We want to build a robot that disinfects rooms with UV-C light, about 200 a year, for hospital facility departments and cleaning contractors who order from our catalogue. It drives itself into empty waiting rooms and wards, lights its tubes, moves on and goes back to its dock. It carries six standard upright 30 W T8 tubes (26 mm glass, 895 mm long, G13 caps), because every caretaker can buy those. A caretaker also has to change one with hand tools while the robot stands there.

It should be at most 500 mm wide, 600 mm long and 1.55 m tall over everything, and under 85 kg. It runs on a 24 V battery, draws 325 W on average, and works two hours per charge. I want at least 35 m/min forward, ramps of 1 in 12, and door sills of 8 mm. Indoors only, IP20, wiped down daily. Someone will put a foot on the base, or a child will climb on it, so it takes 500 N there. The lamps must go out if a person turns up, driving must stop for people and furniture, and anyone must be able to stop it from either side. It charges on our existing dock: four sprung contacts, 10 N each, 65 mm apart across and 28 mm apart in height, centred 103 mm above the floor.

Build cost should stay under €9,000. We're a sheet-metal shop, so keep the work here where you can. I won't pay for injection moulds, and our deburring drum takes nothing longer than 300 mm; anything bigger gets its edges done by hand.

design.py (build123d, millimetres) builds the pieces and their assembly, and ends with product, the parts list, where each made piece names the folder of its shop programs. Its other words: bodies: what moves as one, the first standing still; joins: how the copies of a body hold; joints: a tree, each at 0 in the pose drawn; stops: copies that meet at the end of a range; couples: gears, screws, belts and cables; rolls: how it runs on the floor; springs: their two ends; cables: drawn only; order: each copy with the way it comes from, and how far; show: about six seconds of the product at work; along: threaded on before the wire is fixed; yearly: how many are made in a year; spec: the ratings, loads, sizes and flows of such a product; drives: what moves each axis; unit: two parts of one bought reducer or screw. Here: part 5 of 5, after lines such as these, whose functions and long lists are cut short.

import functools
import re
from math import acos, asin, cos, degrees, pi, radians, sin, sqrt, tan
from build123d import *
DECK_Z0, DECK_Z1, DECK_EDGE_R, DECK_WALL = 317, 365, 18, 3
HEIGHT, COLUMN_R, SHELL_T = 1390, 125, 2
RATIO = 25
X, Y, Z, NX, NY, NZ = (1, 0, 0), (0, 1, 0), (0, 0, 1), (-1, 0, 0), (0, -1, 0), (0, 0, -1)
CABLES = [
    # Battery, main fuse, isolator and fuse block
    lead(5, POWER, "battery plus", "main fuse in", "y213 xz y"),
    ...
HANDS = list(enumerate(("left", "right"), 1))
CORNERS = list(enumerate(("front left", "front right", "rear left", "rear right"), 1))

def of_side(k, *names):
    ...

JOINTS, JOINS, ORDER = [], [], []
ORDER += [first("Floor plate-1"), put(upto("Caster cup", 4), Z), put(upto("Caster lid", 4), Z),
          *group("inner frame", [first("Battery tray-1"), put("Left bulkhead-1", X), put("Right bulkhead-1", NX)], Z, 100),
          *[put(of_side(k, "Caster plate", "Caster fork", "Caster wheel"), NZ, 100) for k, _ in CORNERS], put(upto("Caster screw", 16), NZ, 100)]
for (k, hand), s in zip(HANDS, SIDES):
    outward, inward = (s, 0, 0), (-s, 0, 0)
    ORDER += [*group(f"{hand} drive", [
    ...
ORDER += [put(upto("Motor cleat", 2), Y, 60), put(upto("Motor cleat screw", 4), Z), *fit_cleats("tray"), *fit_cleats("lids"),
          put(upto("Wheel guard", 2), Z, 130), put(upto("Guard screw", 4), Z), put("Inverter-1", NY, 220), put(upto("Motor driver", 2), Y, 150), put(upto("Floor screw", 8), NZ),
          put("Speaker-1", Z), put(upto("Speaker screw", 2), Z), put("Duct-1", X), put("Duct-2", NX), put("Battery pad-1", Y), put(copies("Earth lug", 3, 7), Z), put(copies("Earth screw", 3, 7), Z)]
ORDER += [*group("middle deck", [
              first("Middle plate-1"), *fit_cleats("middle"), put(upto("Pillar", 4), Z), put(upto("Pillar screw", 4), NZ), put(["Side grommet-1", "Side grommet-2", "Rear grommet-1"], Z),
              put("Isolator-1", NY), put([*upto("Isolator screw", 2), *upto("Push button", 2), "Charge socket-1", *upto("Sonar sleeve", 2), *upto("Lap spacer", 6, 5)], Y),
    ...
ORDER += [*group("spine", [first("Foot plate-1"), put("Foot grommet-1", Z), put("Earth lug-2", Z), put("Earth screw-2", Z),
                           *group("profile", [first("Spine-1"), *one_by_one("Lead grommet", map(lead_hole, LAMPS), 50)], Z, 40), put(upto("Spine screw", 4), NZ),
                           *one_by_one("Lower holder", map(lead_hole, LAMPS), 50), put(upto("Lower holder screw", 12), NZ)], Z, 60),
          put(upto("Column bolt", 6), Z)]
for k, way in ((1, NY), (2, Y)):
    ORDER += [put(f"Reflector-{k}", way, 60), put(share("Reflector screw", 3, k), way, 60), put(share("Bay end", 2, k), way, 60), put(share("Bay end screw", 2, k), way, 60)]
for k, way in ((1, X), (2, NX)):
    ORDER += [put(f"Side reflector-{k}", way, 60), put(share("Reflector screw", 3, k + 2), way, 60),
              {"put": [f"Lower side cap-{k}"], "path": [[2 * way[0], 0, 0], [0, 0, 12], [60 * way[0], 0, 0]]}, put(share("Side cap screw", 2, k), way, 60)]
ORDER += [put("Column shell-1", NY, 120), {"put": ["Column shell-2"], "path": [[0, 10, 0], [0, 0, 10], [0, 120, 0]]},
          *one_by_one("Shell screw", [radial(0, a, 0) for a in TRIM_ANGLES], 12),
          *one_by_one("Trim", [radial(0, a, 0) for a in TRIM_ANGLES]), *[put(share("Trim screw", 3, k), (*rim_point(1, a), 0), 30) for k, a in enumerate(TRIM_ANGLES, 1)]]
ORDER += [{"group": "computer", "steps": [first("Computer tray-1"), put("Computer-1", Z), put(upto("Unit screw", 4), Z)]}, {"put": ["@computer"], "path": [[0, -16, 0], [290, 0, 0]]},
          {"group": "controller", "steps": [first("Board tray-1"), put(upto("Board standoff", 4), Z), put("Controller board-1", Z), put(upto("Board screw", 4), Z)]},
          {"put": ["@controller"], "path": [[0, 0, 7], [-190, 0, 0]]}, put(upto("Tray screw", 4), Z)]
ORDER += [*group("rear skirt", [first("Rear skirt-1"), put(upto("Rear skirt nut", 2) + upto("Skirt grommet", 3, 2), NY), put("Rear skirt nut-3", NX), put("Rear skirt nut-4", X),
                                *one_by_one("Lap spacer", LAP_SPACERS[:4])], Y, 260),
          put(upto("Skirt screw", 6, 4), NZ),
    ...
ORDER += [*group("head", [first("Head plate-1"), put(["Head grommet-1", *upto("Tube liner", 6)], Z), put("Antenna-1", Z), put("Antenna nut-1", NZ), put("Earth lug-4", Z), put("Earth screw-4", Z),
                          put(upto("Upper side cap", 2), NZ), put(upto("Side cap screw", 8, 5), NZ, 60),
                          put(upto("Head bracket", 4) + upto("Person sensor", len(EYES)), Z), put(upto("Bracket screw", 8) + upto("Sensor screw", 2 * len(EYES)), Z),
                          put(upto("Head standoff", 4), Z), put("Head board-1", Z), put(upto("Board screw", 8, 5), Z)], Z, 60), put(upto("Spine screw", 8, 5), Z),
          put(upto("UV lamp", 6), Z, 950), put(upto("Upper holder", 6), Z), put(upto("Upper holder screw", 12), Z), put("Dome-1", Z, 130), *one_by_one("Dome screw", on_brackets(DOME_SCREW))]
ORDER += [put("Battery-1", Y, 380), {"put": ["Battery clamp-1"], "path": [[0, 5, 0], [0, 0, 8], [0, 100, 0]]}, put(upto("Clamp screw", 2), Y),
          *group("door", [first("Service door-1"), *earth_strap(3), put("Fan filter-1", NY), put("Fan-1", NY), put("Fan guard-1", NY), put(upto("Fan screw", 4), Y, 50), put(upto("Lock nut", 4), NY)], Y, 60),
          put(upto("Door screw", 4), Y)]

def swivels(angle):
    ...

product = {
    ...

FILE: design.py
    "couples": [{"follows": f"{hand} rotor", "drive": f"{hand} wheel", "ratio": RATIO, "between": of_side(k, "Reducer sun", "Reducer hub"), "unit": True} for k, hand in HANDS],
    # 0.32 N m (0.8 peak) x 25 x 0.9. Forward the drivers allow 40 m/min, which is 2130 of the motor's 3000 rpm, and ramp at 0.5 m/s2 up and 1.5 down; sills are taken forward, at 12 m/min.
    # Backward, and in a turn on the spot, where the tail is blind, no point of an edge moves faster than 6 m/min: a stop then takes 7 of the edge's 12 mm.
    "drives": [{"joint": f"{hand} wheel", "by": of_side(k, "Motor case", "Motor rotor"), "rated": 7, "peak": 18, "speed": 510, "brake": True} for k, hand in HANDS],
    "rolls": {"along": NY, "wheels": [[f"{hand} wheel", f"Tread-{k}"] for k, hand in HANDS] + [[f"{corner} caster", f"Caster wheel-{k}"] for k, corner in CORNERS]},
    # Rails
    #   Battery, 22 to 29.2 V, 40 A: main fuse > isolator > fuse block, which also holds the negative bus that every load returns to. Only wide-range units hang on it.
    #   Drive, 25 A fuse: drive contactor > the power stages of two motor drivers (2 x 5.5 A rated, 2 x 14 A peak for a second), which limit their own inrush.
    #   Lamp, 20 A fuse: inverter (10 A) > 230 V, 1 A > leakage breaker > two lamp contactors in series > three ballasts, each with one keyed plug for its four holders.
    #   Logic, 5 A fuse: computer (0.9 A, and the camera by USB) and converter.
    #   Regulated 24 V, 2.3 of 2.5 A, converter > distribution block: controller board with fan and lights (0.5 A), scanner (0.2 A), safety relay (0.2 A),
    #   and through the relay floor sensor (0.1 A), head board (0.2 A), three coils (0.25 A), the drivers' logic and the brakes (0.85 A).
    #   5 V and 3.3 V: regulators on the controller board, for sonars and drop sensors. The head board makes its own 5 V, 0.7 A, for the person sensors.
    #   Charge 29.2 V, 8 A, 10 A fuse: lower pads > charge contactor, or the charge socket. The upper pads tell the controller that it has docked.
    # Drivers and inputs
    #   Each motor, brake and encoder: its own lead to the motor driver of its side; the drivers hang on the controller's CAN bus.
    #   Each driver's control lead, from the safety relay: 24 V for logic and brake, quick stop, and both channels of safe torque off. Its speed lead takes encoder and Hall tracks back.
    #   A stop button, either edge, or anything in the field of scanner or floor sensor stops both wheels: quick stop, then torque off, drive contactor and brakes
    #   as soon as the wheels stand or miss their ramp, and after 0.5 s at the latest. A wheel over its speed limit does the same.
    #   The safety relay chooses the fields by the wheel speeds that it measures: 400 ahead at full speed, where a stop takes 220, and the shrunken docking field only at 6 m/min or less.
    #   After an edge or field it allows that crawl alone, and only the reverse of the last move, so the robot can back off.
    #   After a stop button, which also puts the lamps out, nothing starts until the reset button has been pressed and let go.
    #   Release button: straight to both drivers, whose brake supply stays on with the contactor open. The robot parks at 10% charge; with an empty battery, the charge socket feeds the brakes.
    #   Person sensors find a body by its warmth and outline in each single frame, so the robot's own travel does not trip them. Each of the two rings sees all round, down to the deck,
    #   and has a relay of its own on the head board, an input of the safety relay, and a lamp contactor. Either ring drops both contactors.
    #   That trip is latched: the lamps come back only after the reset button, 30 s to leave the room, and a test of every sensor and both relays.
    #   The mirror contacts of the drive and lamp contactors go back to the safety relay, which locks out if one fails to drop. The controller switches armed lamps by the inverter's enable input.
    #   Scanner and depth camera (for seats, tables and beds that overhang the base): computer, by Ethernet and USB. The floor sensor sees what lies under the scanner's plane, from 200 to 1000 ahead.
    #   Drop sensors watch the floor 330 ahead of the front casters, 260 behind the rear ones, and outside the wheels.
    #   Sonars, drop sensors, battery data: controller inputs. Fan, speaker, lights, inverter enable and charge coil: controller outputs.
    #   Earth: the inverter's neutral is bonded to its case; earth block > a screw of its own on the middle, foot, floor and head plates.
    #   Belt, band and door each have a bare stud and a strap. Skirts, slot wall, shells, trims, reflectors, bay ends and side caps are bonded by their toothed screws.
    "cables": CABLES,
    "order": ORDER,
    "show": [{"move": {"roll": -150}, "seconds": 1.5}, {"light": True, "seconds": 1}, {"move": {**swivels(180), "roll": -100}, "seconds": 0.7},
             {"move": {"roll": 100, "left suspension": 5, "right suspension": 5}, "seconds": 1}, {"move": {"roll": 700, "left suspension": 0, "right suspension": 0}, "seconds": 1.8}],
    "spec": {"size": [None, None, HEIGHT], "grams": 75000, "volts": 24, "watts": 325, "run_hours": 2, "ip": 20,
             "loads": [{"on": "Deck plate-1", "newtons": 500, "way": NZ, "at": [0, y, DECK_Z1 - DECK_WALL]} for y in (-190, 195)]},  # a foot, or a child who climbs on the deck
}
